**Kick-off: round lidar robot vacuum cleaner and mop**

A household-appliance retailer wants this robot for its own label, for flats with hard floors and short carpet. It renegotiates our price every year and charges returns back to us. It is a mid-priced product: cost matters, but so does a machine that doesn't come back. Plan for 60,000 a year.

What it must do:
- Sweep, vacuum and mop in one pass, and map the rooms by lidar.
- Pass under furniture with 110 mm clearance, and turn on the spot within a 400 mm circle, bristles aside.
- Weigh no more than 3.6 kg dry.
- Hold at least 250 ml of dirt and 250 ml of water, 0.5 kg together.
- Give 2,000 Pa of suction at turbo.
- Clean a hard floor for two hours at standard suction, drawing at most 24 W from a 14.4 V pack.
- Travel at 0.25 m/s or more, and cross 15 mm door sills.
- Sweep along skirting boards, beyond its own side.
- Stop at stairs, and notice furniture that touches it at any height.
- Keep all its wheels on the floor when full, also with the mop taken off.

Owners must clean or change everything that wears or clogs without tools; the battery may need a screwdriver.

It charges on the retailer's existing dock: two contacts under the robot, 84 mm apart, 20 V and 1.2 A, plus on the right. Household safety follows IEC 60335, and the laser must be Class 1.

We mould, press, machine and assemble in house, and buy castings, sheet metal, turned parts, springs, rubber, textiles, electronics and motors from regular suppliers.

**Design reasoning**

**What the floor does to it**

Full, the robot weighs 3.2 + 0.5 = 3.7 kg, or 36 N. With the balance near the axle, each drive wheel carries up to 18 N. Three cases set the layout: a 15 mm sill under the belly, a full load behind the axle with the mop off, and suction that must reach the roller without leaks.

**A round body turning about its centre**

A square front of 350 mm width would carry a wider brush, but its corners would sweep a circle of 2 × 175 × √2 = 495 mm. The body is therefore round, 175 in radius, with the drive axle through its centre. The bumper's lower strip reaches 179 in front, so it turns within 358 mm.

Dirt and water share a cassette that slides out at the rear. A bin lifted out of the top would need a lid, and would take the wet tank out between the electronics. Here the tank's back is the robot's outside, and the bay is open below towards the rear. The dust room is about 58 × 166 × 36 mm; less its corners and the filter, that leaves 300 ml. The tank wraps round it: about 8,000 mm² × 39 mm, again roughly 300 ml.

**Seeing over the rim within 110 mm**

The lidar sits in the centre, above the roller. Its lens looks out between Z 84.3 and 89.7, over the rim's crest at 84 and under a cap that starts at 90. Four 3 mm steel posts carry the cap, so they shade little of the view. A lidar in the front wall would save height but see only ahead. The top is at 100.

The turret meets low furniture first, so it slides back 1.4 mm and presses a switch. The bumper moves 4 mm and works two levers in light barriers.

**Wheels that follow the floor**

The clearance is 10 mm, so a 15 mm sill lifts the belly by at least 5 mm, and rigid wheels would leave the floor. Each wheel sits on an arm 55.5 mm long that drops 25.6 mm. The pivot lies ahead of the axle; behind it, the left motor would run into the blower.

A tension spring pulls the arm down: 0.32 N/mm × 35 mm = 11 N on a 39.5 mm lever, or 8 N at the tyre. At full drop about 4 N remains.

The motor lies on the pivot. Three spur stages, 12:42, 12:52 and 12:45, give 56.9:1 and fill the arm's length. From 4,800 rpm that is 84 rpm; at 80 rpm under load, the 70 mm tyre runs at 0.29 m/s. The motor's constant is about 12 V / 503 rad/s = 0.024 N m/A. At the 0.59 A limit the wheel gets 0.80 N m before losses, of which I count on 0.5. A tyre with 18 N on it and a friction of 0.6 slips at 0.38 N m, so grip is the limit, not the motor.

The last gear's teeth take 0.5 / 0.018 = 28 N. On the acetal pinion that is 28 / (4.5 × 0.8 × 0.25) = 31 MPa, about half of acetal's yield; fatigue is to be tested. A sintered bush and a steel pin carry the output.

**A brush deck that floats**

A fixed roller would dig into carpet or miss the floor. The deck hinges 70 mm behind the roller, which floats 2.4 mm down and 5.9 mm up. A rubber bellows joins its throat to the dust box.

The roller motor's 7.5 mN m, through a 12:42 gear pair and a 16:36 belt, gives 59 mN m before losses against 50 needed, at 1,200 rpm. Losses above 15 % would need a stronger motor; to be measured. The side brushes use bought 50:1 gearmotors. Their straight bristles reach 179 to the side, 2.4 beyond the strip. A dropped wheel pushes the tufts aside. That stays open: if it frays them, softer ones are needed.

**Air and water**

Air passes the box, mesh, sponge and HEPA filter to a bought blower rated at 2,000 Pa, and leaves by 122 straight holes, 2.2 mm across. Their 464 mm² exceed the exhaust duct's 317. A rubber flap keeps the dirt in when the fan stops.

Spinning mops would need more motors, and standard cleaning already uses 20.5 of the 24 W. I use a flat cloth instead, pressed down with 4 N by two springs and wetted by a small pump.

Fixed inside the welded tank, the pump's strainer would be out of the owner's reach when it clogs. It therefore sits on a silicone plug in the tank's floor, under a small cage that carries the hose. With the mop off, a tab draws it out; it ends under the tank's bevelled edge, where a 3 mm gap lets a fingernail over it.

**Keeping the caster down**

Half a kilogram about 110 mm behind the axle tips the robot back by 55 kg mm. The battery is already forward, so a 380 g steel bar at 110 mm gives back 42 kg mm. I estimate that the centre of mass then stays 3 mm ahead of the axle, full and without the mop. It is dead weight, but sawn bar is simple and the mass budget has room for it.

**Materials and moulds**

At 60,000 a year nearly every shape is injection moulded. The chassis, which holds the battery, is PC-ABS V0; shells and ducts are ABS; arms and gearcases are glass-filled PA6 for stiff gear centres. Gears mix acetal and PA6. Walls are mostly 2 to 3 mm, with 1 degree of draft on bosses, 0.6 on ribs and 3 at most edges where mould halves shut on each other. Slides are kept for undercuts such as windows, vents and cross holes. The caster stem is cold headed, the charging pads are stamped brass, and gaskets are die cut. Motors, blower, lidar, pump, bushes and battery are bought.

**Leads and stopping**

One main board over the battery has 19 sockets round its edge. The charging, speaker and service plugs are of other series, so they can't enter a motor's or the fan's socket. Leads have slack at arms, deck, top and bumper.

The outer cliff sensors stand 85 mm ahead of the tyres' contact, 0.29 s at full speed. The middle one leads the caster's by only 27 mm; braking within that must be worked out. Keys, lift switches and cliff sensors stop the drives through firmware; holding the start key for 3 s cuts the drives without it.

**Assembly and service**

Arms, deck, blower, cassette and top are built aside. Most chassis parts go in from above, then boards and leads. The top is screwed on from below, and bumper, battery, roller, mop and brushes follow. The owner unlatches the cassette, snaps off the roller guard, and pulls off the mop, side brushes and caster roller by hand, and the strainer once the mop is off. Two screws free the battery cover.

**Check against the brief**

- One pass: drawn, but on carpet the cloth must be taken off; the retailer is to be asked about that.
- Height: met, 100 mm of 110. Turning circle: met, 358 mm of 400.
- Dry mass: 3.2 kg against 3.6 is a budget; to be summed and weighed.
- Dirt and water: met, about 300 ml each against 250.
- Suction: the blower's rated 2,000 Pa leaves no margin for filters and leaks. A stronger one is needed, then a test at the roller.
- Power: 20.5 W by the budget, to be tested. Run time: 90 % of 46 Wh / 20.5 W = 2.0 h, with no margin, so to be tested; 3,500 mAh cells would give 2.2 h. At turbo on carpet it is under an hour.
- Speed: met, 0.29 m/s against 0.25.
- Sills: the strip clears 19.5 mm, and ramps on chassis, caster and roller guard lift the robot. The tyres need a friction of about 0.5, or tan 55° = 1.4 at a sharp edge unless their blocks hook it, and a dropped wheel presses lightly. The side brushes' hubs hang 6 mm under the chassis floor and may catch a sharp edge. To be tested; if it sticks, the hubs need ramps and the tyres deeper blocks.
- Skirting boards: 2.4 mm beyond the strip with straight bristles; trailing ones reach less. To be tested; longer tufts may be needed.
- Stairs, contact and mapping: to be tested with the firmware.
- All wheels down: to be tested; 3 mm is a thin margin, which 50 ml more water halves. The masses must be summed and the bar made heavier.
- Dock: met, pads 84 mm apart, plus on the right; charging takes 14 of its 24 W.
- Tool-free care: missed in part. Filters, roller, mop, side brushes, caster roller and water strainer come out by hand; that the strainer's plug stays tight is to be tested. The wheels with their tyres are screwed on. Before release, the tyres must be made to come off by hand, which the model doesn't have yet. A tyre is 4 mm thick and moulded on, and the wheel runs 1.5 mm from its well's wall, so room to draw the tyre off sideways has to be worked out; on the right, the roller's gearcase stands in the way. This change is then to be tested.
- IEC 60335: to be tested. Laser: a Class 1 unit, to be confirmed on the finished robot.
- Returns: no life is shown; motors, gears and belts need endurance tests.
- Price: not costed; to be done before release.

design.py (build123d, millimetres) builds the pieces and their assembly, and ends with product, the parts list, where each made piece names the folder of its shop programs. Its other words: bodies: what moves as one, the first standing still; joins: how the copies of a body hold; joints: a tree, each at 0 in the pose drawn; stops: copies that meet at the end of a range; couples: gears, screws, belts and cables; followers: pushed along until they touch; rolls: how it runs on the floor; springs: their two ends; cables: drawn only; order: each copy with the way it comes from, and how far; show: about six seconds of the product at work; along: threaded on before the wire is fixed; bends: pressed aside as the other moves; limbs: a latch, tab or flap that bends as part of its piece; yearly: how many are made in a year; spec: the ratings, loads, sizes and flows of such a product; drives: what moves each axis; tools: tool points with their payload. Part 1 of 5:

FILE: design.py
"""Round lidar robot vacuum and mop. X is forward, Y is left, and the origin lies on the floor under the turret."""
import math

from build123d import *


# Moulding
DRAFT, RIB_DRAFT, SHUT_DRAFT = 1, 0.6, 3  # degrees: on shells and bosses, on tall flat walls and ribs, and on edges along which the mould's halves shut
ROOT_R = 0.6  # at the roots of ribs and bosses; the inside corners of walls have half the wall
SLOPE = math.tan(math.radians(DRAFT))
WALL, SHELL_WALL, CHASSIS_WALL, RIM_WALL = 2, 2.8, 3, 2.5
PLAY = 0.2  # between moulded faces that slide
GATE_ROOM_W, GATE_ROOM_DEPTH = 8, 0.6  # a pocket in which the stub of a neighbour's gate stands free
GRIP, PIN_GRIP = 0.04, 0.02  # interference of a press fit in plastic, and of a small pin; the knurls and grooves that bite beyond it are not drawn

# Thread-forming screws, 2.9 and 2.2 mm: pilot, clearance and boss
BIG_PILOT, BIG_CLEAR, BIG_BOSS = 2.3, 3.2, 6
PILOT, CLEAR, BOSS = 1.7, 2.5, 4.6
POST_D = 4.2  # a post that a flanged screw closes
CUP_D, CUP_BORE = 8, 4.8  # a sunk seat for a 2.2 screw's head

# Body
BODY_R, HEIGHT = 175, 100
CORE_R, SPLIT_Z = 163.5, 39  # the inner body, and the seam between chassis and upper shell
TOP_Z = 78
CEILING_Z = TOP_Z - SHELL_WALL
PLATE_R, PLATE_T = 156, 2
PLATE_Z = TOP_Z + PLATE_T
PLATE_PEGS, PEG_SLOT_L, PEG_SLOT_W, SHELL_SPRUE_AT = [(120, 70), (120, -70), (-130, 0)], 3.6, 2.6, (62, 0)
FLOOR_Z = 10  # ground clearance
FLOOR_TOP = FLOOR_Z + CHASSIS_WALL
RAMP_R, RAMP_Z, WAIST_R, LEDGE_Z = 148, 18, 156.6, 22.3  # the chassis' climbing ramp and the ledge over it
TOWERS = [(x, side * y) for side in (1, -1) for x, y in ((112, 68), (68, 70), (3, 149), (-76, 119))]

# Rim: rear band and bumper
LIP_R, CREST_R, CREST_Z = 161.5, 168.5, 84
BROW_R, BROW_Z, CREASE_R, CREASE_Z = 171.2, 83, 174.2, 68
BAND_Z, BUMPER_Z = 18, 22
BAND_END_X, BUMPER_END_X, GAP_SLANT = -13.5, -6.2, 18
END_WALL_Y = CORE_R + 0.5  # the inner edge of the walls that close the rim at the gaps, under its lip
BAND_SCREW_R, BAND_SCREW_Z, BAND_SCREW_ANGLES = 168, 70, (100, 124, 160, -160, -124, -100)
VENT_ANGLE, VENT_STEP, VENT_COLUMNS, VENT_ROWS = 114, 2.05, 17, 7
VENT_Z, VENT_PITCH, VENT_D, DIMPLE_DEPTH = 30.4, 3.3, 2.6, 0.8
BUMPER_TRAVEL = 4
STRIP_R, STRIP_Z, STRIP_TOP, STRIP_END_X, STRIP_BULGE, STRIP_CORNER = 176.6, 19.5, 29, 0.6, 2.4, 2
STRIP_SCREW_R, STRIP_SCREW_ANGLES = 170.9, (-82, -57, -27, 27, 57, 82)
GUIDE_X, GUIDE_T = 11, 1.5  # the bumper's guide ribs
WINDOW_ANGLE, WINDOW_Z, WINDOW_TOP, WINDOW_T = 52.5, 31, 62, 1.5
WINDOW_Y = BODY_R * math.sin(math.radians(WINDOW_ANGLE))
OVAL_ANGLE, OVAL_Z, OVAL_W, OVAL_H, OVAL_BEVEL = -76, 49.5, 22, 29, 1.8
SENSOR_Z, SENSOR_ANGLES, RECEIVER_ANGLES = 46, (45, 34, 15, 0, -15, -34, -45), (7.5, -7.5)
SENSOR_L, SENSOR_W, SENSOR_H, SENSOR_BOARD_T = 16, 8, 3.2, 1
LENS_X, LENS_D, LENS_T, APERTURE_D = 2.3, 3.2, 0.8, 2.6
SEAT_WALL, SEAT_DEPTH = 1.2, 2  # the frames that place the sensors on the windows
RECEIVER_W, RECEIVER_H, WALL_SENSOR_W, WALL_SENSOR_H = 6, 7, 12, 18
CLIFF_R, CLIFF_Z, CLIFF_ANGLES = 149.5, 16.5, (55.5, 0, -55.5)  # the outer two look at the floor ahead of the tyres

# Turret and keys
CAP_R, CAP_Z, LID_R, LID_T = 44.5, 90, 42, 1.2
RING_R, RING_BORE_R, TURRET_TRAVEL = 44.8, 36.3, 1.4
POST_R, POST_ANGLES, POST_PIN = 39.5, (24, 127, -127, -24), 3
POST_Z, POST_L, POST_SEAT, SOCKET_D, SOCKET_Z = 72.8, 24, 3.2, 6.2, 71.6  # the posts' deep sockets
EYE_W, EYE_H, EYE_Z = 23, 5.5, 94.8  # the dark window in the cap's front
FLANGE_L, FLANGE_W, FLANGE_CORNER, FLANGE_Z = 104, 96, 38, 75.8  # the turret's sliding foot
TAB_X, TAB_Z, TURRET_SPRING_Y, TURRET_SWITCH_Y = -FLANGE_L / 2, 68.5, 6, -4
KEY_X, KEY_L, KEY_W, KEY_TOP, KEY_PITCH, KEY_GAP = 102, 50, 17, 81.5, 26, 1
KEY_AXIS_Z, KEY_ROCK, KEY_STOP, KEY_STROKE, KEY_BOARD_Z = 76.9, 2.4, 3.4, 0.5, 68.4  # the pad rocks until a key bottoms; a ledge stops it at KEY_STOP
KEY_BOARD_L, KEY_BOARD_W, KEY_SCREW_Y = 46, 42, 16.5

# Cassette
BAY_X, BAY_Y, BAY_CORNER, BAY_Z = -70.7, 126.4, 27, 66
MOUTH_X = -101  # where the bay's side walls end, at the seam
TONGUE_X, TONGUE_Y, RUNNER_Y = -118, 85, 60  # the floor under the cassette
TANK_X, TANK_Y = -71.6, 126
TANK_Z, TANK_RIM_Z, TANK_SEAM_Z, TANK_ROOF_Z, TANK_TOP_Z = FLOOR_TOP + PLAY, 19, 46, 57, 65.6
TANK_STEP, WELD_PLAY, DIRECTOR_H = 1.2, 0.1, 0.4  # the welded joint
SEAM_Y, SEAM_W, SEAM_DEPTH = 21, 1.2, 0.5  # the upright seams beside the latch
WELL_X, WELL_Y = -143, 17  # the dry well for latch and pump
KERB_T, KERB_H, DRAINS, DRAIN_D = 1.4, 2, [(-147, -5.5), (-158, -10)], 4
LATCH_X, LATCH_Z, LATCH_Y, LATCH_SWING, LATCH_CORNER = -166, 61, 14.6, 14, 3
LATCH_SILL_Z, LATCH_LIP_Z, LATCH_HEAD_Z, CATCH_X, LATCH_SPRING_X, LATCH_SEAT_Z = 39, 55, 62, -154, -156, 48
LATCH_ARM, LATCH_T, KEEPER_Y, KEEPER_H = 14.8, 2.6, 7, 3.8
COVER_SCREWS = [(x, side * y) for side in (1, -1) for x, y in ((-154, 36), (-134, 96), (-80, 93))]
FILL_AT, FILL_L, FILL_W, FILL_SQUEEZE = (-115, -104), 20, 15, 0.3
PLUG_TAB, SCOOP_REACH, SCOOP_D, GRIP_AT, GRIP_D = 16.5, 21, 15, (-134, -54), 22  # room for a finger at the plug's tab and at the box's handle
CONTACT_AT, CONTACT_SCREW, CONTACT_Z, CONTACT_PITCH = (-103, 100), (-92, 100), 72, 10
LEAF_Z, LEAF_W, LEAF_T, LEAF_REACH, LEAF_TAIL = 68.8, 4, 0.3, 10, 8
LEAVES = [(CONTACT_AT[0], CONTACT_AT[1] + way * CONTACT_PITCH / 2) for way in (-1, 1)]
STUDS, STUD_D, STUD_PROUD = [(x - LEAF_REACH, y) for x, y in LEAVES], 6, 0.3
PUMP_AT, PUMP_OUTLET, PUMP_INLET, HOSE_AT, HOSE_D = (-153.5, 6), (-147, 2), (-146.5, 10), (-146.5, 26), 2.5
HOSE_HOLE, HOSE_CUP_D, HOSE_CUP_Z, STRAINER_D, STRAINER_H, VALVE_AT, VALVE_D, VALVE_SQUEEZE = 4.6, 7.6, 52, 7, 8, (-146.5, -26), 4, 0.15
STRAINER_TAB, CAGE_T = 22, 1.5  # the tab ends under the tank's bevelled edge, where a fingernail gets over it; the cap of the strainer's cage
MOP_R, MOP_X, MOP_T, TAPE_T, MOP_TAPES = 152, -74, 3, 0.6, [(-100, 65), (-100, -65)]
MOP_PLATE_Z = MOP_T + TAPE_T
MOP_LIP, MOP_RIM_Z, MOP_DROP, MOP_LIFT = 4.6, 6.8, 1, 3  # the holder's bevelled front, and its float
MOP_STUDS, MOP_STUD_D, MOP_BALL_D, MOP_SOCKET_D, MOP_SOCKET_H = [(-104, 98), (-104, -98)], 3, 4.4, 7, 3
STAKE_T, STAKE_BORE, STAKE_COLLAR_H = 0.8, 5.2, 0.7  # the lip that shuts a socket in, and the collar from which it is heat-staked
MOP_SPRING_D, MOP_WIRE = 9, 0.6
MOP_SEAT_D, MOP_SEAT_H, MOP_BOSS_D = 8.1, 1.6, 7.4  # a spring's end coil grips the seat, and its other coils clear the boss
DRIPS, DRIP_D, NUB_D, NUB_PRESS = [(-131.5, y) for y in (-44, -22, 0, 22, 44)], 1.5, 4, 0.2
SKID_X, SKID_Z, SKID_L, SKID_YS = -68.5, 6, 20, (-100, -66, -33, 0, 33, 66, 100)  # they lead the mop over sills
SPRUE_AT = (SKID_X + 3.5, 0)  # the middle skid has a round foot, through which the chassis is filled
BOX_X, BOX_BACK, BOX_Y, BOX_CORNER, BOX_RIM_Z, BOX_WALL = -72, -134, 85, 12, 53, 1.8
BOX_MID = (BOX_X + BOX_BACK) / 2
BOX_LID_BACK, BOX_LID_Y, BOX_LID_CORNER = -125.5, 76, 8
FILTER_X, FILTER_L, FILTER_W, FILTER_Z, MESH_T, SPONGE_T, HEPA_T = -100, 112, 36, 48.5, 0.5, 3, 8
FOAM_BAND_T, FOAM_SQUEEZE = 1.8, 0.6  # round the HEPA filter
SEAL_T, SEAL_W, SEAL_GAP, SKIRT_T = 2, 4, 1.5, 1.2  # foam tape between filter frame, box and lid
FLAP_T, FLAP_LAP, FLAP_ROOT, FLAP_SWING = 0.5, 2, 6, 70  # the inlet's flap
HASP_W, HASP_L, HASP_T, HASP_EYE, HASP_BAR, LID_HASP_X = 11, 10.6, 1.25, 6.2, 2.1, -93.5  # the loops that hold box and lid on the filter frame
HANDLE_Z, HANDLE_T, HANDLE_W, HANDLE_SWING = 60, 5, 6, 154.5
OUTLET_Y, OUTLET_W, OUTLET_Z, OUTLET_H = 50.5, 31, 55, 8  # where the filtered air leaves the box

# Gearing: module, pinion teeth, wheel teeth
MOTOR_STAGE, MIDDLE_STAGE, FINAL_STAGE = (0.5, 12, 42), (0.6, 12, 52), (0.8, 12, 45)
SHIFT, BACKLASH = 0.3, 0.2  # in modules
FIRST_X = MOTOR_STAGE[0] * sum(MOTOR_STAGE[1:]) / 2
SECOND_X = FIRST_X + MIDDLE_STAGE[0] * sum(MIDDLE_STAGE[1:]) / 2
ARM_L = SECOND_X + FINAL_STAGE[0] * sum(FINAL_STAGE[1:]) / 2
PIN_D = 2
THRUST_D, THRUST_H = 5, 0.35  # the pads on which gears run, so that the stubs of their gates stand free

# Wheel modules; sizes across the arm start at its inboard face
WHEEL_R, WHEEL_W, TRACK, RIM_R, TREAD_BLOCKS = 35, 18, 230, 31, 24
PIVOT_Z, ARM_Y, ARM_DROP = 30, 125, 27
ARM_RISE = math.degrees(math.asin((WHEEL_R - PIVOT_Z) / ARM_L))
PIVOT_X = ARM_L * math.cos(math.radians(ARM_RISE))
NOSE_R, TAIL_R, ARM_RIM, ARM_T = 14.6, 21.5, 9.6, 13.6
LOW_GEAR, HIGH_GEAR = (2.5, 7), (7.3, 11.3)  # the two planes of gears
SLEEVE_D, SLEEVE_L, SLEEVE_JOURNAL, TRUNNION_D = 28.6, 23, 27.2, 6
AXLE_D, AXLE_HEX, BUSH_D, BUSH_L, AXLE_PIN = 8, 6.6, 12, 8, 4
AXLE_PLAY = 0.1  # off the root of the nylon journal, which swells in damp air
ARM_EARS = [(22, 20), (22, -20), (ARM_L + 24, 0)]
WHEEL_MOTOR_D, WHEEL_MOTOR_L, WHEEL_MOTOR_SHAFT, WHEEL_MOTOR_BOSS, WHEEL_MOTOR_SCREWS, WHEEL_MOTOR_THREAD = 24.4, 31, 2, 6.4, 8.5, 3  # size 370
HORN_FOOT, HORN_FOOT_D, HORN_EYE, HORN_EYE_D, HORN_T = (3.5, 7), 15, (7, 39.5), 8, 3  # the lever that the spring pulls: ahead of and above the pivot
WELL = (-38, 71.3, 104.5, 139.3)  # the wheel's opening: x from, x to, y from, y to
HOUSING_Z, HUMP_Z, HUMP_X, HOOK_X = 59.3, 74, 30, -26
HOUSING_SCREWS = [(77, 99), (34, 146), (-28, 146)]
SPRING_Y, WHEEL_SPRING_D = ARM_Y + ARM_RIM - HORN_T / 2, 6

# Brush deck
ROLLER_X, ROLLER_R, ROLLER_L, TUBE_D, ROLLER_TWIST = 18, 20, 160, 20, 50
CHAMBER_R, DECK_Z, DECK_RIGHT, DECK_LEFT = 23.2, 5, -85, 93
DECK_PIVOT_X, DECK_PIVOT_Z, DECK_DROP, DECK_LIFT, DECK_PIN_D = -52, 32, 2, 4.8, 5  # it floats: the roller's tips just touch the floor as drawn
GUARD_NOSE_X, GUARD_NOSE_Z, GUARD_SKID_Z = 53, 12.5, 1  # the ramp that lifts it over sills, and the skids on which it rides when the tips are bent by 1
THROAT_X, THROAT_Y, THROAT_H, CRADLE_Y = -61, 25, 20, 29.5
DECK_POSTS, DECK_POST_D, DECK_LUG_Z, DECK_LUG_W, SHOULDER_D = [(59.5, 60), (59.5, -60)], 4.8, 18, 9.2, 6.6
CATCH_Y, CATCH_W, CATCH_Z, BAR_Y = 48, 12, 21, 27  # the guard's snap arms and cross bars
BELT_PITCH, BELT_W, BELT_TEETH, SMALL_PULLEY, BIG_PULLEY, BELT_SPAN = 2, 6, 55, 16, 36, 28.28
DRIVE_L, DRIVE_RISE = FIRST_X + BELT_SPAN, 17  # roller to motor, and the slope of that line
CASE_RIM, CASE_T, BELT_Z = 12, 16, 9.6  # measured outward from the deck's right end
CASE_EARS, CASE_LUGS, CASE_LUG_R = [(-17.2, 0), (DRIVE_L + 17.2, 0)], (60, 115), 25
IDLE_PIN, IDLE_CAP, IDLE_CAP_L, FELT_T = 3, 14, 5.5, 1
JOURNAL_D, SMALL_BUSH_D, SMALL_BUSH_L, PEG = 6, 10, 6, 4.2
ROLLER_MOTOR_D, ROLLER_MOTOR_L, ROLLER_MOTOR_SHAFT, ROLLER_MOTOR_BOSS, ROLLER_MOTOR_SCREWS, ROLLER_MOTOR_THREAD = 27.7, 37.8, 2.3, 10, 8, 2.5  # size 385

# Side brushes and caster
BRUSH_X, BRUSH_Y, BRUSH_R, BRUSH_TURN = 97, 104, 75, 63  # the tufts sweep 4 past the body's side; they are drawn straight, and not trailing on the floor
BRUSH_ARM_R, BRUSH_Z, BRUSH_TOP, BRUSH_HEX, BRUSH_NECK, TUFT_HOLE, TUFT_GRIP = 26, 6, 16, 4.6, 3.4, 2.5, 6
TUFT_D = TUFT_HOLE + GRIP
SIDE_DRIVE_Z, SIDE_EAR_R, SIDE_EAR_ANGLE = 25.5, 20.5, 160
CASTER_X, CASTER_TRAIL, CASTER_R, CASTER_W, CASTER_PIN_L = 126, 4, 10, 13.5, 26
CASTER_PLAY = 0.45  # each side of the roller, which leaves room for the stub of its gate
CHEEK_Z, TOE_Z, TOE_RAMP = 6, 4, 40  # the fork's cheeks, and their toes, whose ramps lead a sill down under the roller
DOME_R, DOME_Z, STEM_D, STEM_TOP, FORK_Z = 16.5, 27, 5, 40, 24.5

# Counterweight
WEIGHT_X, WEIGHT_L, WEIGHT_W, WEIGHT_H = 109.6, 124, 16, 25
WEIGHT_POST_Y, WEIGHT_POST_D, WEIGHT_SEAT_D, WEIGHT_HOLE, WEIGHT_NIP = 23, 5, 7.6, 5.5, 0.3  # the posts end under its top, so that their screws clamp it

# Air path
FAN_X, FAN_Y, FAN_Z, FAN_R, FAN_H = -38, 68, 30, 29, 21
FAN_EAR_R, FAN_EAR_ANGLES, FAN_EAR_Z = 36, (52, -50, -130), 8
DUCT_EAR_R, DUCT_EAR_ANGLES, DUCT_R, DUCT_MOUTH_X = 24.5, (100, -20), 21, -70
EXHAUST_X, EXHAUST_Y, EXHAUST_END, EXHAUST_W, GASKET_T = -55, 100, 156, 21, 3

# Lidar
LIDAR_Z, LIDAR_EAR_Z, LIDAR_EAR_R, LIDAR_EAR_ANGLES = 56, 63, 62, (40, 100, -100, -40)
HEAD_R, HEAD_PULLEY_D, LIDAR_PULLEY_D, LIDAR_BELT_Z = 34.5, 70, 14, 69
LIDAR_SPAN, LIDAR_MOTOR_ANGLE, LIDAR_MOTOR_SCREWS = 54, -128, 8.5
SCAN_Z, LASER_D, SCAN_LENS_W, SCAN_LENS_H = 87, 4, 10, 5.4  # laser and lens lie wholly between the rim's crest and the turret's cap

# Electrics and bumper levers
HATCH_T = 1.5
BATTERY_X, BATTERY_Y, BATTERY_W, BATTERY_L, BATTERY_ROOF_Z, BATTERY_SCREW_Y = 78.5, -3, 38, 76, 50, 46
BATTERY_CAP_L, BATTERY_CAP_W = 10, 30  # beyond the cells' ends; the bay narrows there, so that the pack fits one way only
BLADE_Y, BLADE_PITCH, BLADE_W, BLADE_T, BLADE_L, BLADE_TAIL = 30, 5, 4, 0.8, 9, 16  # the battery plugs itself in as it is pushed home
BOARD_X, BOARD_L, BOARD_W, BOARD_Z, BOARD_T = 93, 78, 112, 58, 1.6
BOARD_HOLES = [(x, y) for x in (-31, 31) for y in (-50, 50)]
SERVICE_AT, SERVICE_L, SERVICE_W, SERVICE_Z, SERVICE_HOLES = (-55, -50), 24, 28, 26, [(7.5, 9.5), (7.5, -9.5)]
KEY_LEAD_AT, SERVICE_LEAD_AT, LEAD_PITCH = (KEY_BOARD_L / 2 - 2.4, 17.5), (2.5, 5.4), 3.6  # each lead's first solder pad on its board; the next ones follow toward -Y
SENSOR_PADS, SPLICE_X = {"IR": -2, "GND": 0, "OUT": 2}, 4  # along a sensor board's back: its solder pads, and where the wall sensor's ribbon starts
PORT_W, PORT_Z = 24, 24  # it passes the 10.6 x 8.5 body of a USB Micro-B plug
SPEAKER_AT, SPEAKER_D = (-50, -84), 28
PAD_X, PAD_Y, PAD_L, PAD_W, PAD_T, PAD_LEG, PAD_RIDGE = 115, 42, 20, 22, 0.3, 8, 8
LEVER_X, LEVER_Y, LEVER_Z, LEVER_T, NOSE_Y, FLAG_Y, LEVER_SPRING_Y = 138, 22, 28, 3, 56, 66, 42
BARRIER_X, BARRIER_Z = 123, 22
SPRING_D, SPRING_L, SPIGOT_D = 5, 14, 3.8  # the small compression springs, as fitted
RETURN_WIRE, LATCH_WIRE, WHEEL_WIRE = 0.4, 0.45, 0.7
SWITCH_L, SWITCH_T, SWITCH_PITCH, SWITCH_FREE, SWITCH_PLUNGER_X = 12.8, 5.8, 6.5, 7.2, -1.5
SWITCH_PRESS = 1.4  # midway between its trip at 0.8 and its stop at 2.1
JST = {"PH": (2, 1.9, 7.6, 5.5, 4.5), "ZE": (1.5, 2, 7.5, 5.8, 4.5), "GH": (1.25, 1.25, 4.05, 4.25, 3.2)}  # pitch, outer pole to the plug's side, the socket's length and height, and its mouth's depth


# Outlines and features that the pieces share

def polar(r, angle, centre=(0, 0)):
    return centre[0] + r * math.cos(math.radians(angle)), centre[1] + r * math.sin(math.radians(angle))


def both(points):
    """The points, and their mirror images on the right side."""
    return [(x, side * y) for side in (1, -1) for x, y in points]


def outline(points, corner=0):
    face = Face(Wire.make_polygon(points))
    face = face if face.normal_at().Z > 0 else Face(Wire.make_polygon(points[::-1]))
    return face.fillet_2d(corner, face.vertices()) if corner else face


def rect(x0, x1, y0, y1, corner=0):
    return outline([(x0, y0), (x1, y0), (x1, y1), (x0, y1)], corner)


def tile(at, length, width, corner=0):
    return rect(at[0] - length / 2, at[0] + length / 2, at[1] - width / 2, at[1] + width / 2, corner)


def disc(at, d):
    return Face(Wire.make_circle(d / 2, Plane((*at, 0))))


def discs(points, d):
    return [disc(at, d) for at in points]


def hexagon(flats):
    return outline([polar(flats / math.sqrt(3), 60 * k) for k in range(6)])


def link(a, da, b, db=None):
    """Two circles and the tangents between them."""
    ra, rb = da / 2, (db or da) / 2
    way = math.degrees(math.atan2(b[1] - a[1], b[0] - a[0]))
    turn = math.degrees(math.acos((ra - rb) / math.dist(a, b)))
    a1, a2, b1, b2 = polar(ra, way + turn, a), polar(ra, way - turn, a), polar(rb, way + turn, b), polar(rb, way - turn, b)
    return Face(Wire([Edge.make_line(a2, b2), Edge.make_three_point_arc(b2, polar(rb, way, b), b1),
                      Edge.make_line(b1, a1), Edge.make_three_point_arc(a1, polar(ra, way + 180, a), a2)]))


def oval(at, length, width):
    reach = abs(length - width) / 2
    way = 0 if length > width else 90
    return link(polar(-reach, way, at), min(length, width), polar(reach, way, at))


def gate_room(at):
    return tile(at, 2 * GATE_ROOM_DEPTH, GATE_ROOM_W)


def grown(face, by):
    return Face(face.outer_wire().offset_2d(by, Kind.INTERSECTION))


def prism(face, z0, z1, draft=DRAFT, on=Plane.XY):
    """The face drawn from z0 to z1. It has its own size at z0 and narrows toward z1; a negative draft widens it."""
    solid = Solid.extrude(Pos(Z=z0) * face.faces()[0], (0, 0, z1 - z0))
    if draft:
        sides = [side for side in solid.faces() if abs(side.normal_at().Z) < 0.5]
        solid = solid.draft(sides, Plane((0, 0, z0), z_dir=(0, 0, z1 - z0)), draft)
    return on.location * solid


def pad(faces, z0, z1, draft=DRAFT, on=Plane.XY, mode=Mode.ADD):
    add([prism(face, z0, z1, draft, on) for face in (faces if isinstance(faces, list) else [faces])], mode=mode)


def pocket(faces, z0, z1, draft=DRAFT, on=Plane.XY):
    pad(faces, z0, z1, draft, on, Mode.SUBTRACT)


def bosses(points, d, tip, root, on=Plane.XY):
    pad(discs(points, d), tip, root, -DRAFT, on)


def ribs(faces, tip, root):
    pad(faces, tip, root, -RIB_DRAFT)


def holes(points, d, z0, z1, on=Plane.XY):
    pocket(discs(points, d), z0, z1, 0, on)


def pilots(points, d, mouth, floor, on=Plane.XY, straight=None, draft=DRAFT):
    """Holes with a lead-in at their mouth; a deep one has draft beyond its straight part."""
    way = math.copysign(1, floor - mouth)
    deep = [(d / 2, mouth + way * straight), (d / 2 - (abs(floor - mouth) - straight) * math.tan(math.radians(draft)), floor)] if straight else [(d / 2, floor)]
    section = [(0, mouth), (d / 2 + 0.3, mouth), (d / 2, mouth + way * 0.3), *deep, (0, floor)]
    add([on.location * Pos(*at) * turned(section) for at in points], mode=Mode.SUBTRACT)


def turned(section, arc=360, start=0):
    """The section (radius, height), turned about Z."""
    return Rot(Z=start) * Solid.revolve(Face(Wire.make_polygon([(r, 0, z) for r, z in section])), arc, Axis.Z)


def corners(solid, inside):
    """The solid's inside or outside corners: the edges at which two faces meet at more than 20 degrees."""
    sides = {}
    for face in solid.faces():
        for edge in face.edges():
            sides.setdefault(edge, []).append(face.normal_at(edge @ 0.5))
    return [edge for edge, normals in sides.items() if normals[0].get_angle(normals[-1]) > 20 and (normals[0].cross(normals[-1]).dot(edge % 0.5) < 0) == inside]


def lies_at(edge, z):
    return all(abs((edge @ t).Z - z) < 0.001 for t in (0, 0.5, 1))


def rounded(solid, radius, mouth):
    """The solid with its outside corners rounded, but for those at the height of its mouth. Cut from a piece, it leaves round inside corners."""
    return solid.solids()[0].fillet(radius, [edge for edge in corners(solid, False) if not lies_at(edge, mouth)])


def round_roots(piece, z, radius=ROOT_R, where=lambda at: True):
    """Rounds the inside corners that lie at that height."""
    fillet([edge for edge in corners(piece.part, True) if lies_at(edge, z) and where(edge @ 0.5)], radius)


def facing(angle):
    """A plane on the body's axis that looks outward at that bearing: x runs round the rim, y up, z outward."""
    return Plane((0, 0, 0), x_dir=(*polar(1, angle + 90), 0), z_dir=(*polar(1, angle), 0))


FRONT = facing(0)  # outlines in (y, z), drawn along +X
SIDE = Plane.XZ  # outlines in (x, z), drawn along -Y


def across(faces, y0, y1, mode=Mode.ADD):
    """Outlines in (x, z), drawn straight from y0 to y1."""
    pad(faces, -y0, -y1, 0, SIDE, mode)


# Rim

def rim_outside(low):
    return [(BODY_R, low), (CREASE_R, CREASE_Z), (BROW_R, BROW_Z), (CREST_R, CREST_Z), (LIP_R, TOP_Z + 0.9)]


def rim_section(low):
    lip = TOP_Z + PLAY
    inside = [(LIP_R, lip), (LIP_R + 3.5, lip), (CREST_R + 0.5, CREST_Z - 2.8), (CREASE_R - RIM_WALL, CREASE_Z - 0.3), (BODY_R - RIM_WALL, low)]
    return rim_outside(low) + inside


def rim_wall(low, start):
    """That section, turned through 200 degrees from that bearing."""
    wall = turned(rim_section(low), 200, start)
    return wall.fillet(RIM_WALL / 2, corners(wall, True))


def rim_room(low):
    """The room in which the rim's ribs and bosses stand, out to the middle of its wall."""
    return turned([(LIP_R + 1, low - 1), (BODY_R - 1.2, low - 1), (CREASE_R - 1.2, CREASE_Z), (BROW_R - 1.2, BROW_Z - 1), (CREST_R, CREST_Z - 1.2), (LIP_R + 1, TOP_Z + 0.6)])


def rim_half(end_x, way):
    """All that lies ahead of (way 1) or behind (way -1) the slanted gaps."""
    slant = math.tan(math.radians(GAP_SLANT))
    edge = [(end_x - 10 * slant, BODY_R + 10), (end_x + 25 * slant, BODY_R - 25)]
    return outline([(way * 200, BODY_R + 10), *edge, *[(x, -y) for x, y in edge[::-1]], (way * 200, -BODY_R - 10)])


def between_ends(low):
    """The room between the end walls, whose inner edges lean."""
    return prism(rect(-15, 10, -END_WALL_Y, END_WALL_Y), TOP_Z + PLAY, low, -SHUT_DRAFT)


def rim_ends(end_x, way, low):
    """The two walls that close the rim's section at the gaps."""
    ends = rim_half(end_x - way, way) - rim_half(end_x + way * 1.3, way)
    return [prism((ends & rect(-50, 50, side * (CORE_R + 1), side * 180)).faces()[0], low, CREST_Z, -RIB_DRAFT) - between_ends(low - 1) for side in (1, -1)]


def wall_r(z):
    """The bumper's outside radius at that height."""
    return BODY_R + (CREASE_R - BODY_R) * (z - BUMPER_Z) / (CREASE_Z - BUMPER_Z)


def skin(outer, inner):
    """A layer of the bumper's wall, between two depths under its outside."""
    low, high = BUMPER_Z + 1, CREASE_Z - 1
    return turned([(wall_r(low) - outer, low), (wall_r(high) - outer, high), (wall_r(high) - inner, high), (wall_r(low) - inner, low)], 180, -90)


def vent_places():
    """The bearing and the height of each hole in the left panel."""
    rows = [(VENT_COLUMNS + row % 2, VENT_Z + row * VENT_PITCH) for row in range(VENT_ROWS)]
    return [(VENT_ANGLE + (column - (count - 1) / 2) * VENT_STEP, z) for count, z in rows for column in range(count)]


BAND_SCREWS = [polar(BAND_SCREW_R, angle) for angle in BAND_SCREW_ANGLES]
STRIP_SCREWS = [polar(STRIP_SCREW_R, angle) for angle in STRIP_SCREW_ANGLES]


def doorway():
    """The cassette's way through the rear band."""
    return prism(rect(-220, -100, -BAY_Y, BAY_Y), BAY_Z, BAND_Z - 1, -RIB_DRAFT)


def vented_band():
    with BuildPart() as band:
        bosses(BAND_SCREWS, BOSS, BAND_SCREW_Z + WALL, CREST_Z)
        add(rim_ends(BAND_END_X, -1, BAND_Z))
        add(rim_room(BAND_Z), mode=Mode.INTERSECT)
        add(rim_wall(BAND_Z, 80))
        pad(rim_half(BAND_END_X, -1), BAND_Z - 1, CREST_Z + 1, RIB_DRAFT, mode=Mode.INTERSECT)
        add(doorway(), mode=Mode.SUBTRACT)
        pilots(BAND_SCREWS, PILOT, BAND_SCREW_Z + WALL, TOP_Z + 1.5)
        mouths = [(polar(wall_r(z), angle), z) for angle, z in vent_places()]
        add([prism(disc((x, z), VENT_D - 0.4), -y - 1.5, -y + 5, 0, SIDE) for (x, y), z in mouths], mode=Mode.SUBTRACT)  # the exhaust's holes run straight across
    return band.part


def dimple_places():
    """The floors of the dimples in the right panel, which has the left one's pattern."""
    return [facing(-angle).location * Pos(0, z, wall_r(z) - DIMPLE_DEPTH) for angle, z in vent_places()]


def make_rear_band():
    dimple = Solid.make_cone(VENT_D / 2 - DIMPLE_DEPTH, VENT_D / 2 + 0.2, DIMPLE_DEPTH + 0.2)
    with BuildPart() as band:
        add(vented_band())
        add([place * dimple for place in dimple_places()], mode=Mode.SUBTRACT)
    return band.part


def window_outline(gap=0):
    return rect(-WINDOW_Y + gap, WINDOW_Y - gap, WINDOW_Z + gap, WINDOW_TOP - gap, 2.5)


def sensor_openings():
    return [rect(y0, y1, WINDOW_Z + 4, WINDOW_TOP - 4, 2.5) for y0, y1 in ((-WINDOW_Y + 5, -85), (-70, 70), (85, WINDOW_Y - 5))]


def oval_opening(reach):
    narrow = oval((0, OVAL_Z), OVAL_W - 2 * OVAL_BEVEL, OVAL_H - 2 * OVAL_BEVEL)
    bevel = math.degrees(math.atan2(OVAL_BEVEL, RIM_WALL + 1))
    return prism(narrow, wall_r(OVAL_Z) - RIM_WALL - 1, reach, -bevel, facing(OVAL_ANGLE))


def make_bumper():
    with BuildPart() as bumper:
        bosses(STRIP_SCREWS, BOSS - 0.2, BUMPER_Z, CREST_Z)  # screw columns
        ribs([tile(at, GUIDE_T, 12) for at in both([(GUIDE_X, CORE_R + 6.4)])], BUMPER_Z, CREST_Z)  # guide ribs
        add(rim_ends(BUMPER_END_X, 1, BUMPER_Z))
        add(rim_room(BUMPER_Z), mode=Mode.INTERSECT)
        add(rim_wall(BUMPER_Z, -100))
        pad(rim_half(BUMPER_END_X, 1), BUMPER_Z - 1, CREST_Z + 1, RIB_DRAFT, mode=Mode.INTERSECT)
        fillet([edge for edge in corners(bumper.part, True) if edge.bounding_box().min.Z < BUMPER_Z + 1], ROOT_R)
        pilots(STRIP_SCREWS, PILOT, BUMPER_Z, BUMPER_Z + 16, straight=5.5)
        add(skin(-1, WINDOW_T) & prism(window_outline(), 90, 180, 0, FRONT), mode=Mode.SUBTRACT)  # the window's rebate
        pocket(sensor_openings(), 100, 180, 0, FRONT)  # the sensors look through these
        add(oval_opening(BODY_R + 1), mode=Mode.SUBTRACT)
    return bumper.part


def make_bumper_strip():
    outside = [(0, STRIP_Z), (STRIP_R - 1.5, STRIP_Z), (STRIP_R, STRIP_Z + 1.5), (STRIP_R - 0.15, STRIP_TOP - 0.6), (STRIP_R - 0.7, STRIP_TOP), (0, STRIP_TOP)]
    inside = [(0, STRIP_Z), (LIP_R - PLAY, STRIP_Z), (LIP_R - PLAY, BUMPER_Z), (BODY_R - 1.6, BUMPER_Z), (BODY_R - 0.7, BUMPER_Z - ROOT_R),
              (BODY_R + 0.04, BUMPER_Z - ROOT_R), (BODY_R + 0.18, STRIP_TOP), (0, STRIP_TOP)]  # its corner is sunk under the bumper's edge, so that it can be round
    ends = outline([(STRIP_END_X, STRIP_Z), (200, STRIP_Z), (200, STRIP_TOP + 0.1), (STRIP_END_X + (STRIP_TOP - STRIP_Z) * SLOPE, STRIP_TOP + 0.1)])
    with BuildPart() as strip:
        add(Pos(X=STRIP_BULGE) * turned(outside, 200, -100))  # it stands out most at the front
        add(turned(inside, 220, -110), mode=Mode.SUBTRACT)
        round_roots(strip, BUMPER_Z - ROOT_R, where=lambda at: at.X > BODY_R - 0.3)
        across(ends.fillet_2d(STRIP_CORNER, [ends.vertices().group_by(Axis.Y)[-1].sort_by(Axis.X)[0]]), -200, 200, Mode.INTERSECT)
        pocket(rect(BODY_R - RIM_WALL - 0.5, BODY_R - 0.7, -GATE_ROOM_W / 2, GATE_ROOM_W / 2), BUMPER_Z, BUMPER_Z - GATE_ROOM_DEPTH, 0)  # under the bumper's sprue
        holes(STRIP_SCREWS, CLEAR, STRIP_Z, BUMPER_Z)
        holes(STRIP_SCREWS, CUP_BORE, STRIP_Z, STRIP_Z + 1)
    return strip.part


def sensor_seat(angle, wide, high, more=0):
    """What a sensor at that bearing covers in its frame, seen from the front."""
    across_x, middle = polar(1, abs(angle))
    front = (wall_r(SENSOR_Z) - WINDOW_T) * middle
    y0, y1 = front - wide / 2 * across_x - SEAT_DEPTH * middle - 0.1 - more, front + wide / 2 * across_x + 0.1 + more
    return rect(math.copysign(1, angle) * y0, math.copysign(1, angle) * y1, SENSOR_Z - high / 2 - 0.1 - more, SENSOR_Z + high / 2 + 0.1 + more)


def make_front_window():
    seats = [(angle, SENSOR_W, SENSOR_L) for angle in SENSOR_ANGLES] + [(angle, RECEIVER_W, RECEIVER_H) for angle in RECEIVER_ANGLES]
    with BuildPart() as window:
        pad([sensor_seat(*seat, SEAT_WALL) for seat in seats], 90, 180, 0, FRONT)
        pocket([sensor_seat(*seat) for seat in seats], 90, 180, 0, FRONT)
        add(skin(WINDOW_T / 2, WINDOW_T + SEAT_DEPTH), mode=Mode.INTERSECT)
        add(skin(0, WINDOW_T) & prism(window_outline(0.1), 90, 180, 0, FRONT))
    return window.part


def make_wall_window():
    """It looks along +X as made."""
    inner = RIM_WALL + 1.2
    with BuildPart() as window:
        add(skin(RIM_WALL, inner))
        pad(oval((0, OVAL_Z), OVAL_W + 2, OVAL_H + 2), 160, 180, 0, FRONT, Mode.INTERSECT)
        frame = tile((0, OVAL_Z), WALL_SENSOR_W + PLAY + 2 * SEAT_WALL, WALL_SENSOR_H + PLAY + 2 * SEAT_WALL, 2) - tile((0, OVAL_Z), WALL_SENSOR_W + PLAY, WALL_SENSOR_H + PLAY, 1)
        add(skin(inner - 0.5, inner + SEAT_DEPTH + 0.4) & prism(frame, 160, 180, 0, FRONT))  # the sensor's board lies in this
    return window.part


# Top

def make_top_plate():
    bore = RING_R + TURRET_TRAVEL + PLAY
    with BuildPart() as plate:
        add(turned([(bore, TOP_Z), (PLATE_R, TOP_Z), (PLATE_R, PLATE_Z - 0.5), (PLATE_R - 0.5, PLATE_Z), (bore, PLATE_Z)]))
        pocket(oval((KEY_X, 0), KEY_L + 2 * KEY_GAP, KEY_W + 2 * KEY_GAP), TOP_Z, PLATE_Z, 0)
        pad(discs(PLATE_PEGS, 2.4), TOP_Z, CEILING_Z, 0)  # locating pegs
        holes([SHELL_SPRUE_AT], GATE_ROOM_W, TOP_Z, TOP_Z + GATE_ROOM_DEPTH)  # over the shell's sprue
    return plate.part


def make_key_pad():
    """A rocker over the two keys; its origin is on the rocking axis."""
    top = KEY_TOP - KEY_AXIS_Z
    with BuildPart() as key:
        pad(oval((0, 0), KEY_L + 1, KEY_W + 1), 0, top, 2)
        chamfer(key.edges().group_by(Axis.Z)[-1], 0.5)
        across(disc((0, 0), 2), -KEY_W / 2 - 4, KEY_W / 2 + 4)  # trunnions
        pocket(oval((0, 0), KEY_L - 2, KEY_W - 2), -1.5, top - 1.6, 2)
        bosses([(-KEY_PITCH / 2, 0), (KEY_PITCH / 2, 0)], 2.2, KEY_BOARD_Z + BOARD_T + 5.05 - KEY_AXIS_Z, top - 1)  # they press the switches
    return key.part


POSTS = [polar(POST_R, angle) for angle in POST_ANGLES]


def make_turret_base():
    flange_top = FLANGE_Z + WALL
    with BuildPart() as base:
        pad(tile((0, 0), FLANGE_L, FLANGE_W, FLANGE_CORNER), FLANGE_Z, flange_top, 0)  # it slides under the top plate
        pad(disc((0, 0), 2 * RING_R), flange_top, PLATE_Z, 0)
        pad(rect(TAB_X, TAB_X + 2.5, -8, 10), FLANGE_Z, TAB_Z - 4)  # it works the collision switch
        pad(disc((TURRET_SPRING_Y, TAB_Z), SPIGOT_D), TAB_X + 1, TAB_X - 2.5, 0, FRONT)
        bosses(POSTS, SOCKET_D, SOCKET_Z, FLANGE_Z)
        pocket(disc((0, 0), 2 * RING_BORE_R), FLANGE_Z, PLATE_Z, -DRAFT)
        pilots(POSTS, POST_PIN - PIN_GRIP, PLATE_Z, POST_Z, straight=POST_SEAT, draft=RIB_DRAFT)
    return base.part


def cap_skin(outer, inner):
    return turned([(CAP_R - outer, CAP_Z), (CAP_R - outer - 0.2, HEIGHT - 1), (CAP_R - inner - 0.2, HEIGHT - 1), (CAP_R - inner, CAP_Z)], 60, -30)


def make_turret_cap():
    seat = HEIGHT - LID_T
    section = [(CAP_R, CAP_Z), (CAP_R - 0.2, HEIGHT - 1), (CAP_R - 1.2, HEIGHT), (LID_R + 0.2, HEIGHT), (LID_R + 0.2, seat), (0, seat),
               (0, seat - 1.8), (CAP_R - 2.15, seat - 1.8), (CAP_R - 2, CAP_Z)]
    with BuildPart() as cap:
        add(turned(section))
        round_roots(cap, seat - 1.8, WALL / 2)
        pad([link(at, POST_PIN + 2.6, polar(CAP_R - 2, angle), 2.6) for at, angle in zip(POSTS, POST_ANGLES)], CAP_Z + 0.5, seat - 1, -1.5)
        pilots(POSTS, POST_PIN - PIN_GRIP, CAP_Z + 0.5, POST_Z + POST_L, straight=POST_SEAT, draft=RIB_DRAFT)
        add(cap_skin(-1, 1) & prism(oval((0, EYE_Z), EYE_W, EYE_H), 35, 50, 0, FRONT), mode=Mode.SUBTRACT)
        pocket(oval((0, EYE_Z - 0.3), EYE_W - 5, EYE_H - 2.5), 40, 50, 0, FRONT)
    return cap.part


def make_turret_lid():
    with BuildPart() as lid:
        Cylinder(LID_R, LID_T, align=(Align.CENTER, Align.CENTER, Align.MIN))
        chamfer(lid.edges().sort_by(Axis.Z)[-1], 0.3)
    return lid.part


def make_turret_window():
    with BuildPart() as window:
        add(cap_skin(-0.1, 1))
        pad(oval((0, EYE_Z), EYE_W - 0.2, EYE_H - 0.2), 35, 50, 0, FRONT, Mode.INTERSECT)
    return window.part


# Cassette

def box_plan(front=BOX_X, back=BOX_BACK, half=BOX_Y, corner=BOX_CORNER):
    left = [(front, half - corner), (front - corner, half), (back + corner, half), (back, half - corner)]
    return outline(left + [(x, -y) for x, y in left[::-1]])


def bay_plan(front, half):
    left = [(front, half - BAY_CORNER), (front - BAY_CORNER, half), (-200, half)]
    return outline(left + [(x, -y) for x, y in left[::-1]])


def nest_plans(inset=0):
    """The dust box's nest, and its mouth to the front; its back wall presses the box on the seals."""
    return grown(box_plan(back=BOX_BACK + 0.7), 0.7 + inset), rect(BOX_MID, BAY_X + 10, -BOX_Y + 5 - inset, BOX_Y - 5 + inset)


def cassette_plan(inset=0):
    sides = bay_plan(TANK_X, TANK_Y)
    return disc((0, 0), 2 * (BODY_R - inset)) & (grown(sides, -inset) if inset else sides)


def tank_plan(inset=0):
    """The tank wraps round the dust box on three sides."""
    return (cassette_plan(inset) - list(nest_plans(inset))).faces()[0]


def water_plan(inset=WALL):
    return tank_plan(inset) - rect(-200, WELL_X + inset, -WELL_Y - inset, WELL_Y + inset)


def well_plan():
    return tank_plan(WALL) & rect(-200, WELL_X, -WELL_Y, WELL_Y)


def latch_doorway(gap=0.4):
    return rect(-200, LATCH_X - 4, -LATCH_Y - gap, LATCH_Y + gap)


def latch_head():
    """The doorway's upper end."""
    return prism(latch_doorway(0.3), LATCH_HEAD_Z, TANK_ROOF_Z, -SHUT_DRAFT)


def latch_sill():
    """The doorway's lower end, with its round corners."""
    return prism(latch_doorway(PLAY), LATCH_SILL_Z, TANK_SEAM_Z, -SHUT_DRAFT) & prism(rect(-LATCH_Y - 0.6, LATCH_Y + 0.6, LATCH_SILL_Z, TOP_Z, LATCH_CORNER + 0.6), -210, -160, 0, FRONT)


def seamed(plan, inset=0):
    """The plan, with a V-groove on each side of the latch."""
    r, bearing = BODY_R - inset, 180 - math.degrees(math.asin(SEAM_Y / BODY_R))
    groove = outline([(r - SEAM_DEPTH, 0), (r + SEAM_DEPTH, -SEAM_W), (r + SEAM_DEPTH, SEAM_W)])
    return (plan - [Rot(Z=side * bearing) * groove for side in (1, -1)]).faces()[0]


def under_bevel(inset):
    """All that lies within the bevel at the tank's lower edge."""
    low = TANK_Z + inset
    return turned([(0, low), (BODY_R - 9 - inset / 3, low), (BODY_R + 1 - inset / 3, TANK_RIM_Z + 1 + inset), (BODY_R + 1, TANK_TOP_Z), (0, TANK_TOP_Z)])


MOP_SOCKET_Z = TANK_Z + STAKE_T
MOP_SOCKET_TOP = MOP_SOCKET_Z + MOP_SOCKET_H
MOP_BALL_Z = MOP_SOCKET_TOP + MOP_DROP + math.sqrt(MOP_BALL_D ** 2 - (MOP_STUD_D + 0.3) ** 2) / 2


def nest():
    room, mouth = [prism(plan, TANK_SEAM_Z, TANK_Z + WALL, draft) for plan, draft in zip(nest_plans(), (DRAFT, SHUT_DRAFT))]
    return rounded(room + mouth, WALL / 2, TANK_SEAM_Z)

def tank_body():
    floor, tower = TANK_Z + WALL, MOP_BALL_Z + MOP_BALL_D / 2 + MOP_LIFT + 0.5
    cage = floor + STRAINER_H
    with BuildPart() as tank:
        pad(seamed(cassette_plan()), TANK_SEAM_Z, TANK_Z)
        add(under_bevel(0), mode=Mode.INTERSECT)
        add(nest(), mode=Mode.SUBTRACT)
        add([rounded(prism(room, TANK_SEAM_Z, TANK_Z) & under_bevel(WALL), WALL / 2, TANK_SEAM_Z) for room in (water_plan(), well_plan())], mode=Mode.SUBTRACT)
        add(latch_sill(), mode=Mode.SUBTRACT)
        pocket(water_plan(WALL / 2), TANK_SEAM_Z, TANK_SEAM_Z - TANK_STEP, 0)  # the step of the welded joint
        bosses(MOP_STUDS, MOP_SOCKET_D + 3.4, MOP_SOCKET_TOP + 1.7, floor - 1)  # closed towers for the mop holder's studs
        bosses(MOP_STUDS, MOP_BALL_D + 3.6, tower + 1.7, floor - 1)
        pad(disc(HOSE_AT, STRAINER_D + 2.4), floor - 1, floor + 1.5, 0)
        round_roots(tank, floor)
        round_roots(tank, MOP_SOCKET_TOP + 1.7)
        pocket(discs(MOP_STUDS, MOP_BALL_D + PLAY), tower, MOP_SOCKET_TOP, -RIB_DRAFT)
        holes(MOP_STUDS, MOP_SOCKET_D - GRIP, TANK_Z, MOP_SOCKET_TOP)
        ribs([Pos(*HOSE_AT) * Rot(Z=turn) * rect(2, STRAINER_D / 2 + 1, -0.6, 0.6) for turn in (0, 120, 240)], cage, floor + 1)  # a cage over the strainer
        pad(disc(HOSE_AT, STRAINER_D - 0.9), cage - CAGE_T - 0.5, cage)  # its cap is narrower than the bore, so that it needs no slide
        pad(disc(HOSE_AT, 2.6), cage - 1, cage + 4)  # the hose's spout
        pilots([HOSE_AT], STRAINER_D - 2 * VALVE_SQUEEZE, TANK_Z, cage - CAGE_T, straight=WALL + 1.5, draft=SHUT_DRAFT)
        holes([HOSE_AT], 1.2, cage - CAGE_T, cage + 4)
        pilots([PUMP_OUTLET], 3 - GRIP, floor, TANK_Z)
        holes(DRAINS, DRAIN_D, floor, TANK_Z)  # what is spilt into the well runs out below the pump
    return tank.part


def tank_blank():
    """The tank as moulded, with a collar round each socket's bore."""
    with BuildPart() as tank:
        add(tank_body())
        pad(discs(MOP_STUDS, MOP_SOCKET_D + 2 * STAKE_T), TANK_Z, TANK_Z - STAKE_COLLAR_H)
        pilots(MOP_STUDS, MOP_SOCKET_D - GRIP, TANK_Z - STAKE_COLLAR_H, TANK_Z)
    return tank.part


def make_tank():
    with BuildPart() as tank:
        add(tank_body())
        pad(discs(MOP_STUDS, MOP_SOCKET_D), TANK_Z, MOP_SOCKET_Z, 0)  # the collars, staked flush over the sockets
        holes(MOP_STUDS, STAKE_BORE, TANK_Z, MOP_SOCKET_Z)
    return tank.part


def make_tank_top():
    under, tip = TANK_ROOF_Z - WALL, TANK_SEAM_Z - TANK_STEP
    with BuildPart() as top:
        pad(seamed(tank_plan()), TANK_SEAM_Z, TANK_ROOF_Z)
        pad(water_plan(WALL / 2 + WELD_PLAY), TANK_SEAM_Z, tip, 10)  # the tapered tongue of the welded joint
        pad(water_plan(WALL - 0.64), tip, tip - DIRECTOR_H, 32)  # its energy director, which melts into the tank's step
        pocket(water_plan(), tip, tip - DIRECTOR_H, -32)
        add(rounded(prism(water_plan(), tip, under), WALL / 2, tip), mode=Mode.SUBTRACT)
        pad(rect(LATCH_X + 4, WELL_X + KERB_T + 0.2, -WELL_Y - KERB_T - 0.2, WELL_Y + KERB_T + 0.2), under + 1, TANK_ROOF_Z + KERB_H, 0)  # a kerb round the well
        pocket(well_plan(), TANK_SEAM_Z, TANK_ROOF_Z + KERB_H, -DRAFT)
        pocket(latch_doorway(), TANK_SEAM_Z, TANK_ROOF_Z, -DRAFT)
        pad(rect(LATCH_SPRING_X - 4, LATCH_SPRING_X + 6.5, -WELL_Y - 1, WELL_Y + 1), TANK_SEAM_Z, LATCH_SEAT_Z, 0)  # bridge for the latch's spring
        pad(disc((LATCH_SPRING_X, 0), SPIGOT_D), LATCH_SEAT_Z, LATCH_SEAT_Z + 2.5, 0)
        bosses([(PUMP_AT[0] + 1.3, PUMP_AT[1])], 3, TANK_Z + WALL + 24.1, TANK_SEAM_Z + 1)  # it holds the pump down
        heel = Rot(Y=LATCH_SWING) * Pos(LATCH_ARM, 0, -LATCH_T / 2)
        bosses([(LATCH_X + heel.position.X, -9)], 3.5, LATCH_Z + heel.position.Z, TANK_SEAM_Z + 1)  # the latch's stop
        ribs([tile(at, 8, 2) for at in both([(LATCH_X + 1, WELL_Y + 1.5)])], LATCH_Z, under + 1)
        across(disc((LATCH_X, LATCH_Z), 3 + PLAY), -WELL_Y - 4, WELL_Y + 4, Mode.SUBTRACT)
        bosses(COVER_SCREWS, BOSS, TANK_ROOF_Z - 7.5, under + 1)
        pilots(COVER_SCREWS, PILOT, TANK_ROOF_Z, TANK_ROOF_Z - 6)
        pad(oval(FILL_AT, FILL_L + 3, FILL_W + 3), TANK_TOP_Z - WALL, under + 1, -DRAFT)  # filler neck
        bosses([HOSE_AT], HOSE_CUP_D + 3.2, HOSE_CUP_Z - WALL, under + 1)  # the hose's grommet sits in this cup
        round_roots(top, under)
        round_roots(top, TANK_ROOF_Z, where=lambda at: at.X > LATCH_X + 10)
        pocket(oval(FILL_AT, FILL_L, FILL_W), TANK_TOP_Z - WALL, under)
        pocket(disc(HOSE_AT, HOSE_CUP_D), HOSE_CUP_Z, TANK_ROOF_Z, -DRAFT)
        holes([HOSE_AT], HOSE_HOLE - GRIP, HOSE_CUP_Z - WALL, HOSE_CUP_Z)
        pilots([VALVE_AT], VALVE_D - 2 * VALVE_SQUEEZE, TANK_ROOF_Z, under)
    return top.part


def filler_recess(more=0):
    """Round the plug, and on past its tab for a finger."""
    x, y = FILL_AT
    return link((x - (FILL_L - FILL_W) / 2, y), FILL_W + 7 + 2 * more, (x + SCOOP_REACH, y), SCOOP_D + 2 * more)


def make_tank_cover():
    under = TANK_TOP_Z - WALL
    with BuildPart() as cover:
        pad((seamed(tank_plan(0.2), 0.2) - disc(GRIP_AT, GRIP_D)).faces()[0], TANK_ROOF_Z, TANK_TOP_Z)
        room = prism((tank_plan(WALL + 0.1) - disc(GRIP_AT, GRIP_D + 2 * WALL)).faces()[0], TANK_ROOF_Z, under)
        add([rounded(room, WALL / 2, TANK_ROOF_Z), latch_head()], mode=Mode.SUBTRACT)
        bosses(COVER_SCREWS, CUP_D, TANK_ROOF_Z, under + 1)
        pocket(discs(COVER_SCREWS, CUP_BORE), TANK_ROOF_Z + WALL, TANK_TOP_Z, -DRAFT)
        holes(COVER_SCREWS, CLEAR, TANK_ROOF_Z, TANK_ROOF_Z + WALL)
        pad([tile(at, 8, 2) for at in both([(LATCH_X + 1, WELL_Y + 1.5)])], LATCH_Z, under, 0)  # caps of the latch's bearings
        across(disc((LATCH_X, LATCH_Z), 3 + PLAY), -WELL_Y - 4, WELL_Y + 4, Mode.SUBTRACT)
        pocket(rect(CATCH_X - 0.6, CATCH_X + 5.2, -LATCH_Y - 0.4, LATCH_Y + 0.4), under, TANK_TOP_Z, 0)
        pad(filler_recess(1.6), TANK_ROOF_Z, under + 1, -DRAFT)  # this skirt keeps an overflow from running under the cover
        pocket(filler_recess(), TANK_ROOF_Z, TANK_TOP_Z, -DRAFT)
        pad(discs(STUDS, STUD_D + 2.5), under - 1.2, under, 0)
        holes(STUDS, STUD_D + 0.1, TANK_TOP_Z - 1, TANK_TOP_Z)
        holes(STUDS, STUD_D / 2 - GRIP, under - 1.2, TANK_TOP_Z)
    return cover.part


LATCH_FACE = -BODY_R + 0.7 - LATCH_X


def finger_pocket(low):
    """The room under and behind the latch's lip; it is open below."""
    lip, top = LATCH_LIP_Z - LATCH_Z, -LATCH_T / 2
    section = outline([(LATCH_FACE - 2, low), (LATCH_FACE - 2, lip), (LATCH_FACE + 2.2, lip), (LATCH_FACE + LATCH_T, -3.2), (0, top), (1.3, top), (1.3 + (top - low) * SLOPE, low)])
    room = (prism(section, -LATCH_Y, LATCH_Y, 0, SIDE) & prism(tile((0, 0), 40, 2 * (LATCH_Y - WALL)), 0, low, -DRAFT)).solids()[0]
    return room.fillet(ROOT_R, [edge for edge in corners(room, False) if (edge @ 0.5).X > LATCH_FACE - 1.9 and not lies_at(edge, low)])


def make_latch():
    """A rocker: its lip is pushed up, and its catch goes down. The origin is on its pivot."""
    catch, half = CATCH_X - LATCH_X, LATCH_T / 2
    foot, nub = LATCH_SILL_Z + 1 - LATCH_Z, TANK_TOP_Z - WALL - LATCH_Z
    hook = [(catch, half), (catch, 4.6), (catch - 0.7, 7), (catch + 0.1, 7)]  # its face leans back, so that a pull can't open it; the seals press it on the keeper
    section = outline([(LATCH_FACE, foot), (LATCH_FACE, -1.2), (0, half), (6, half), (6.6, nub), (8.4, nub), (9, half), *hook,
                       (LATCH_ARM + 1.5, 4.2), (LATCH_ARM, -half), (3.8, -half), (3.8, foot)])
    with BuildPart() as latch:
        for way in (1, -1):
            pad([section, disc((0, 0), 3.6)], 0, way * LATCH_Y, RIB_DRAFT, SIDE)
        pad(rect(-LATCH_Y, LATCH_Y, foot, 20, LATCH_CORNER), -20, 20, 0, FRONT, Mode.INTERSECT)
        across(disc((0, 0), 3), -WELL_Y - 3.5, WELL_Y + 3.5)  # trunnions
        pad(disc((LATCH_SPRING_X - LATCH_X, 0), SPIGOT_D), 0, -half - 2, 0)
        add(finger_pocket(foot - 1), mode=Mode.SUBTRACT)
    return latch.part


def make_fill_plug():
    """Its origin is on the filler neck's rim."""
    with BuildPart() as plug:
        pad([oval((0, 0), FILL_L + 4, FILL_W + 4), rect(0, PLUG_TAB, -5, 5, 3)], 0, WALL - 0.1, 0)  # flange, and the tab that pulls it out
        pad(oval((0, 0), FILL_L + 2 * FILL_SQUEEZE, FILL_W + 2 * FILL_SQUEEZE), 0, -5)
        pocket(oval((0, 0), FILL_L - 3.2, FILL_W - 3.2), -5, 0)
    return plug.part


def make_hose_grommet():
    """It squeezes the hose; its origin is on the floor of its cup."""
    bore, neck, lip = HOSE_D / 2, HOSE_HOLE / 2, HOSE_HOLE / 2 + 1
    with BuildPart() as grommet:
        add(turned([(bore, 1.2), (lip, 1.2), (lip, 0), (neck, 0), (neck, -WALL), (neck + 0.5, -WALL), (neck - 0.3, -WALL - 1.5), (bore, -WALL - 1.5)]))
    return grommet.part


def make_vent_valve():
    """A duckbill: it lets air into the tank, and no water out. Its origin is under its flange."""
    r = VALVE_D / 2
    with BuildPart() as valve:
        add(turned([(0, 1), (r + 1, 1), (r + 1, 0), (r, 0), (r, -7), (0, -7)]))
        across([outline([(way * r, -WALL - 1), (way * 0.4, -7), (way * 2 * r, -7)]) for way in (1, -1)], -r, r, Mode.SUBTRACT)
        holes([(0, 0)], 2.2, 1, -WALL - 1)
    return valve.part


def make_strainer():
    """It plugs the tank's floor from below, and its tab draws it out. Its origin is under that floor."""
    plug_top, rim = WALL + 1.5, WALL + STRAINER_H - CAGE_T - 0.1  # the gap over its rim is finer than its mesh
    with BuildPart() as strainer:
        pad([disc((0, 0), STRAINER_D + 3), rect(-STRAINER_TAB, 0, -4, 4, 3)], 0, -1.2, 0)  # flange and tab
        pad(disc((0, 0), STRAINER_D), 0, plug_top, 0)
        pad(disc((0, 0), STRAINER_D - 1.4), plug_top, rim, 0)  # its mesh is drawn plain
        holes([(0, 0)], 3, plug_top, rim)
    return strainer.part


def mop_plan(inset=0, front=MOP_X):
    segment = (disc((0, 0), 2 * (MOP_R - inset)) & rect(-200, front - inset, -200, 200)).faces()[0]
    return segment.fillet_2d(6 - inset, [corner for corner in segment.vertices() if abs(corner.Y) > 1])


def screw_cups(points, face):
    """Sunk seats for screw heads in a cover whose outside lies at that height."""
    pad(discs(points, CUP_D), face + 1, face + 2 * WALL, 0)
    holes(points, CUP_BORE, face, face + WALL)
    holes(points, CLEAR, face, face + 2 * WALL)


MOP_TOP = MOP_PLATE_Z + WALL
MOP_SPRING_L, MOP_STUD_Z = TANK_Z - MOP_TOP, MOP_PLATE_Z + 1.2
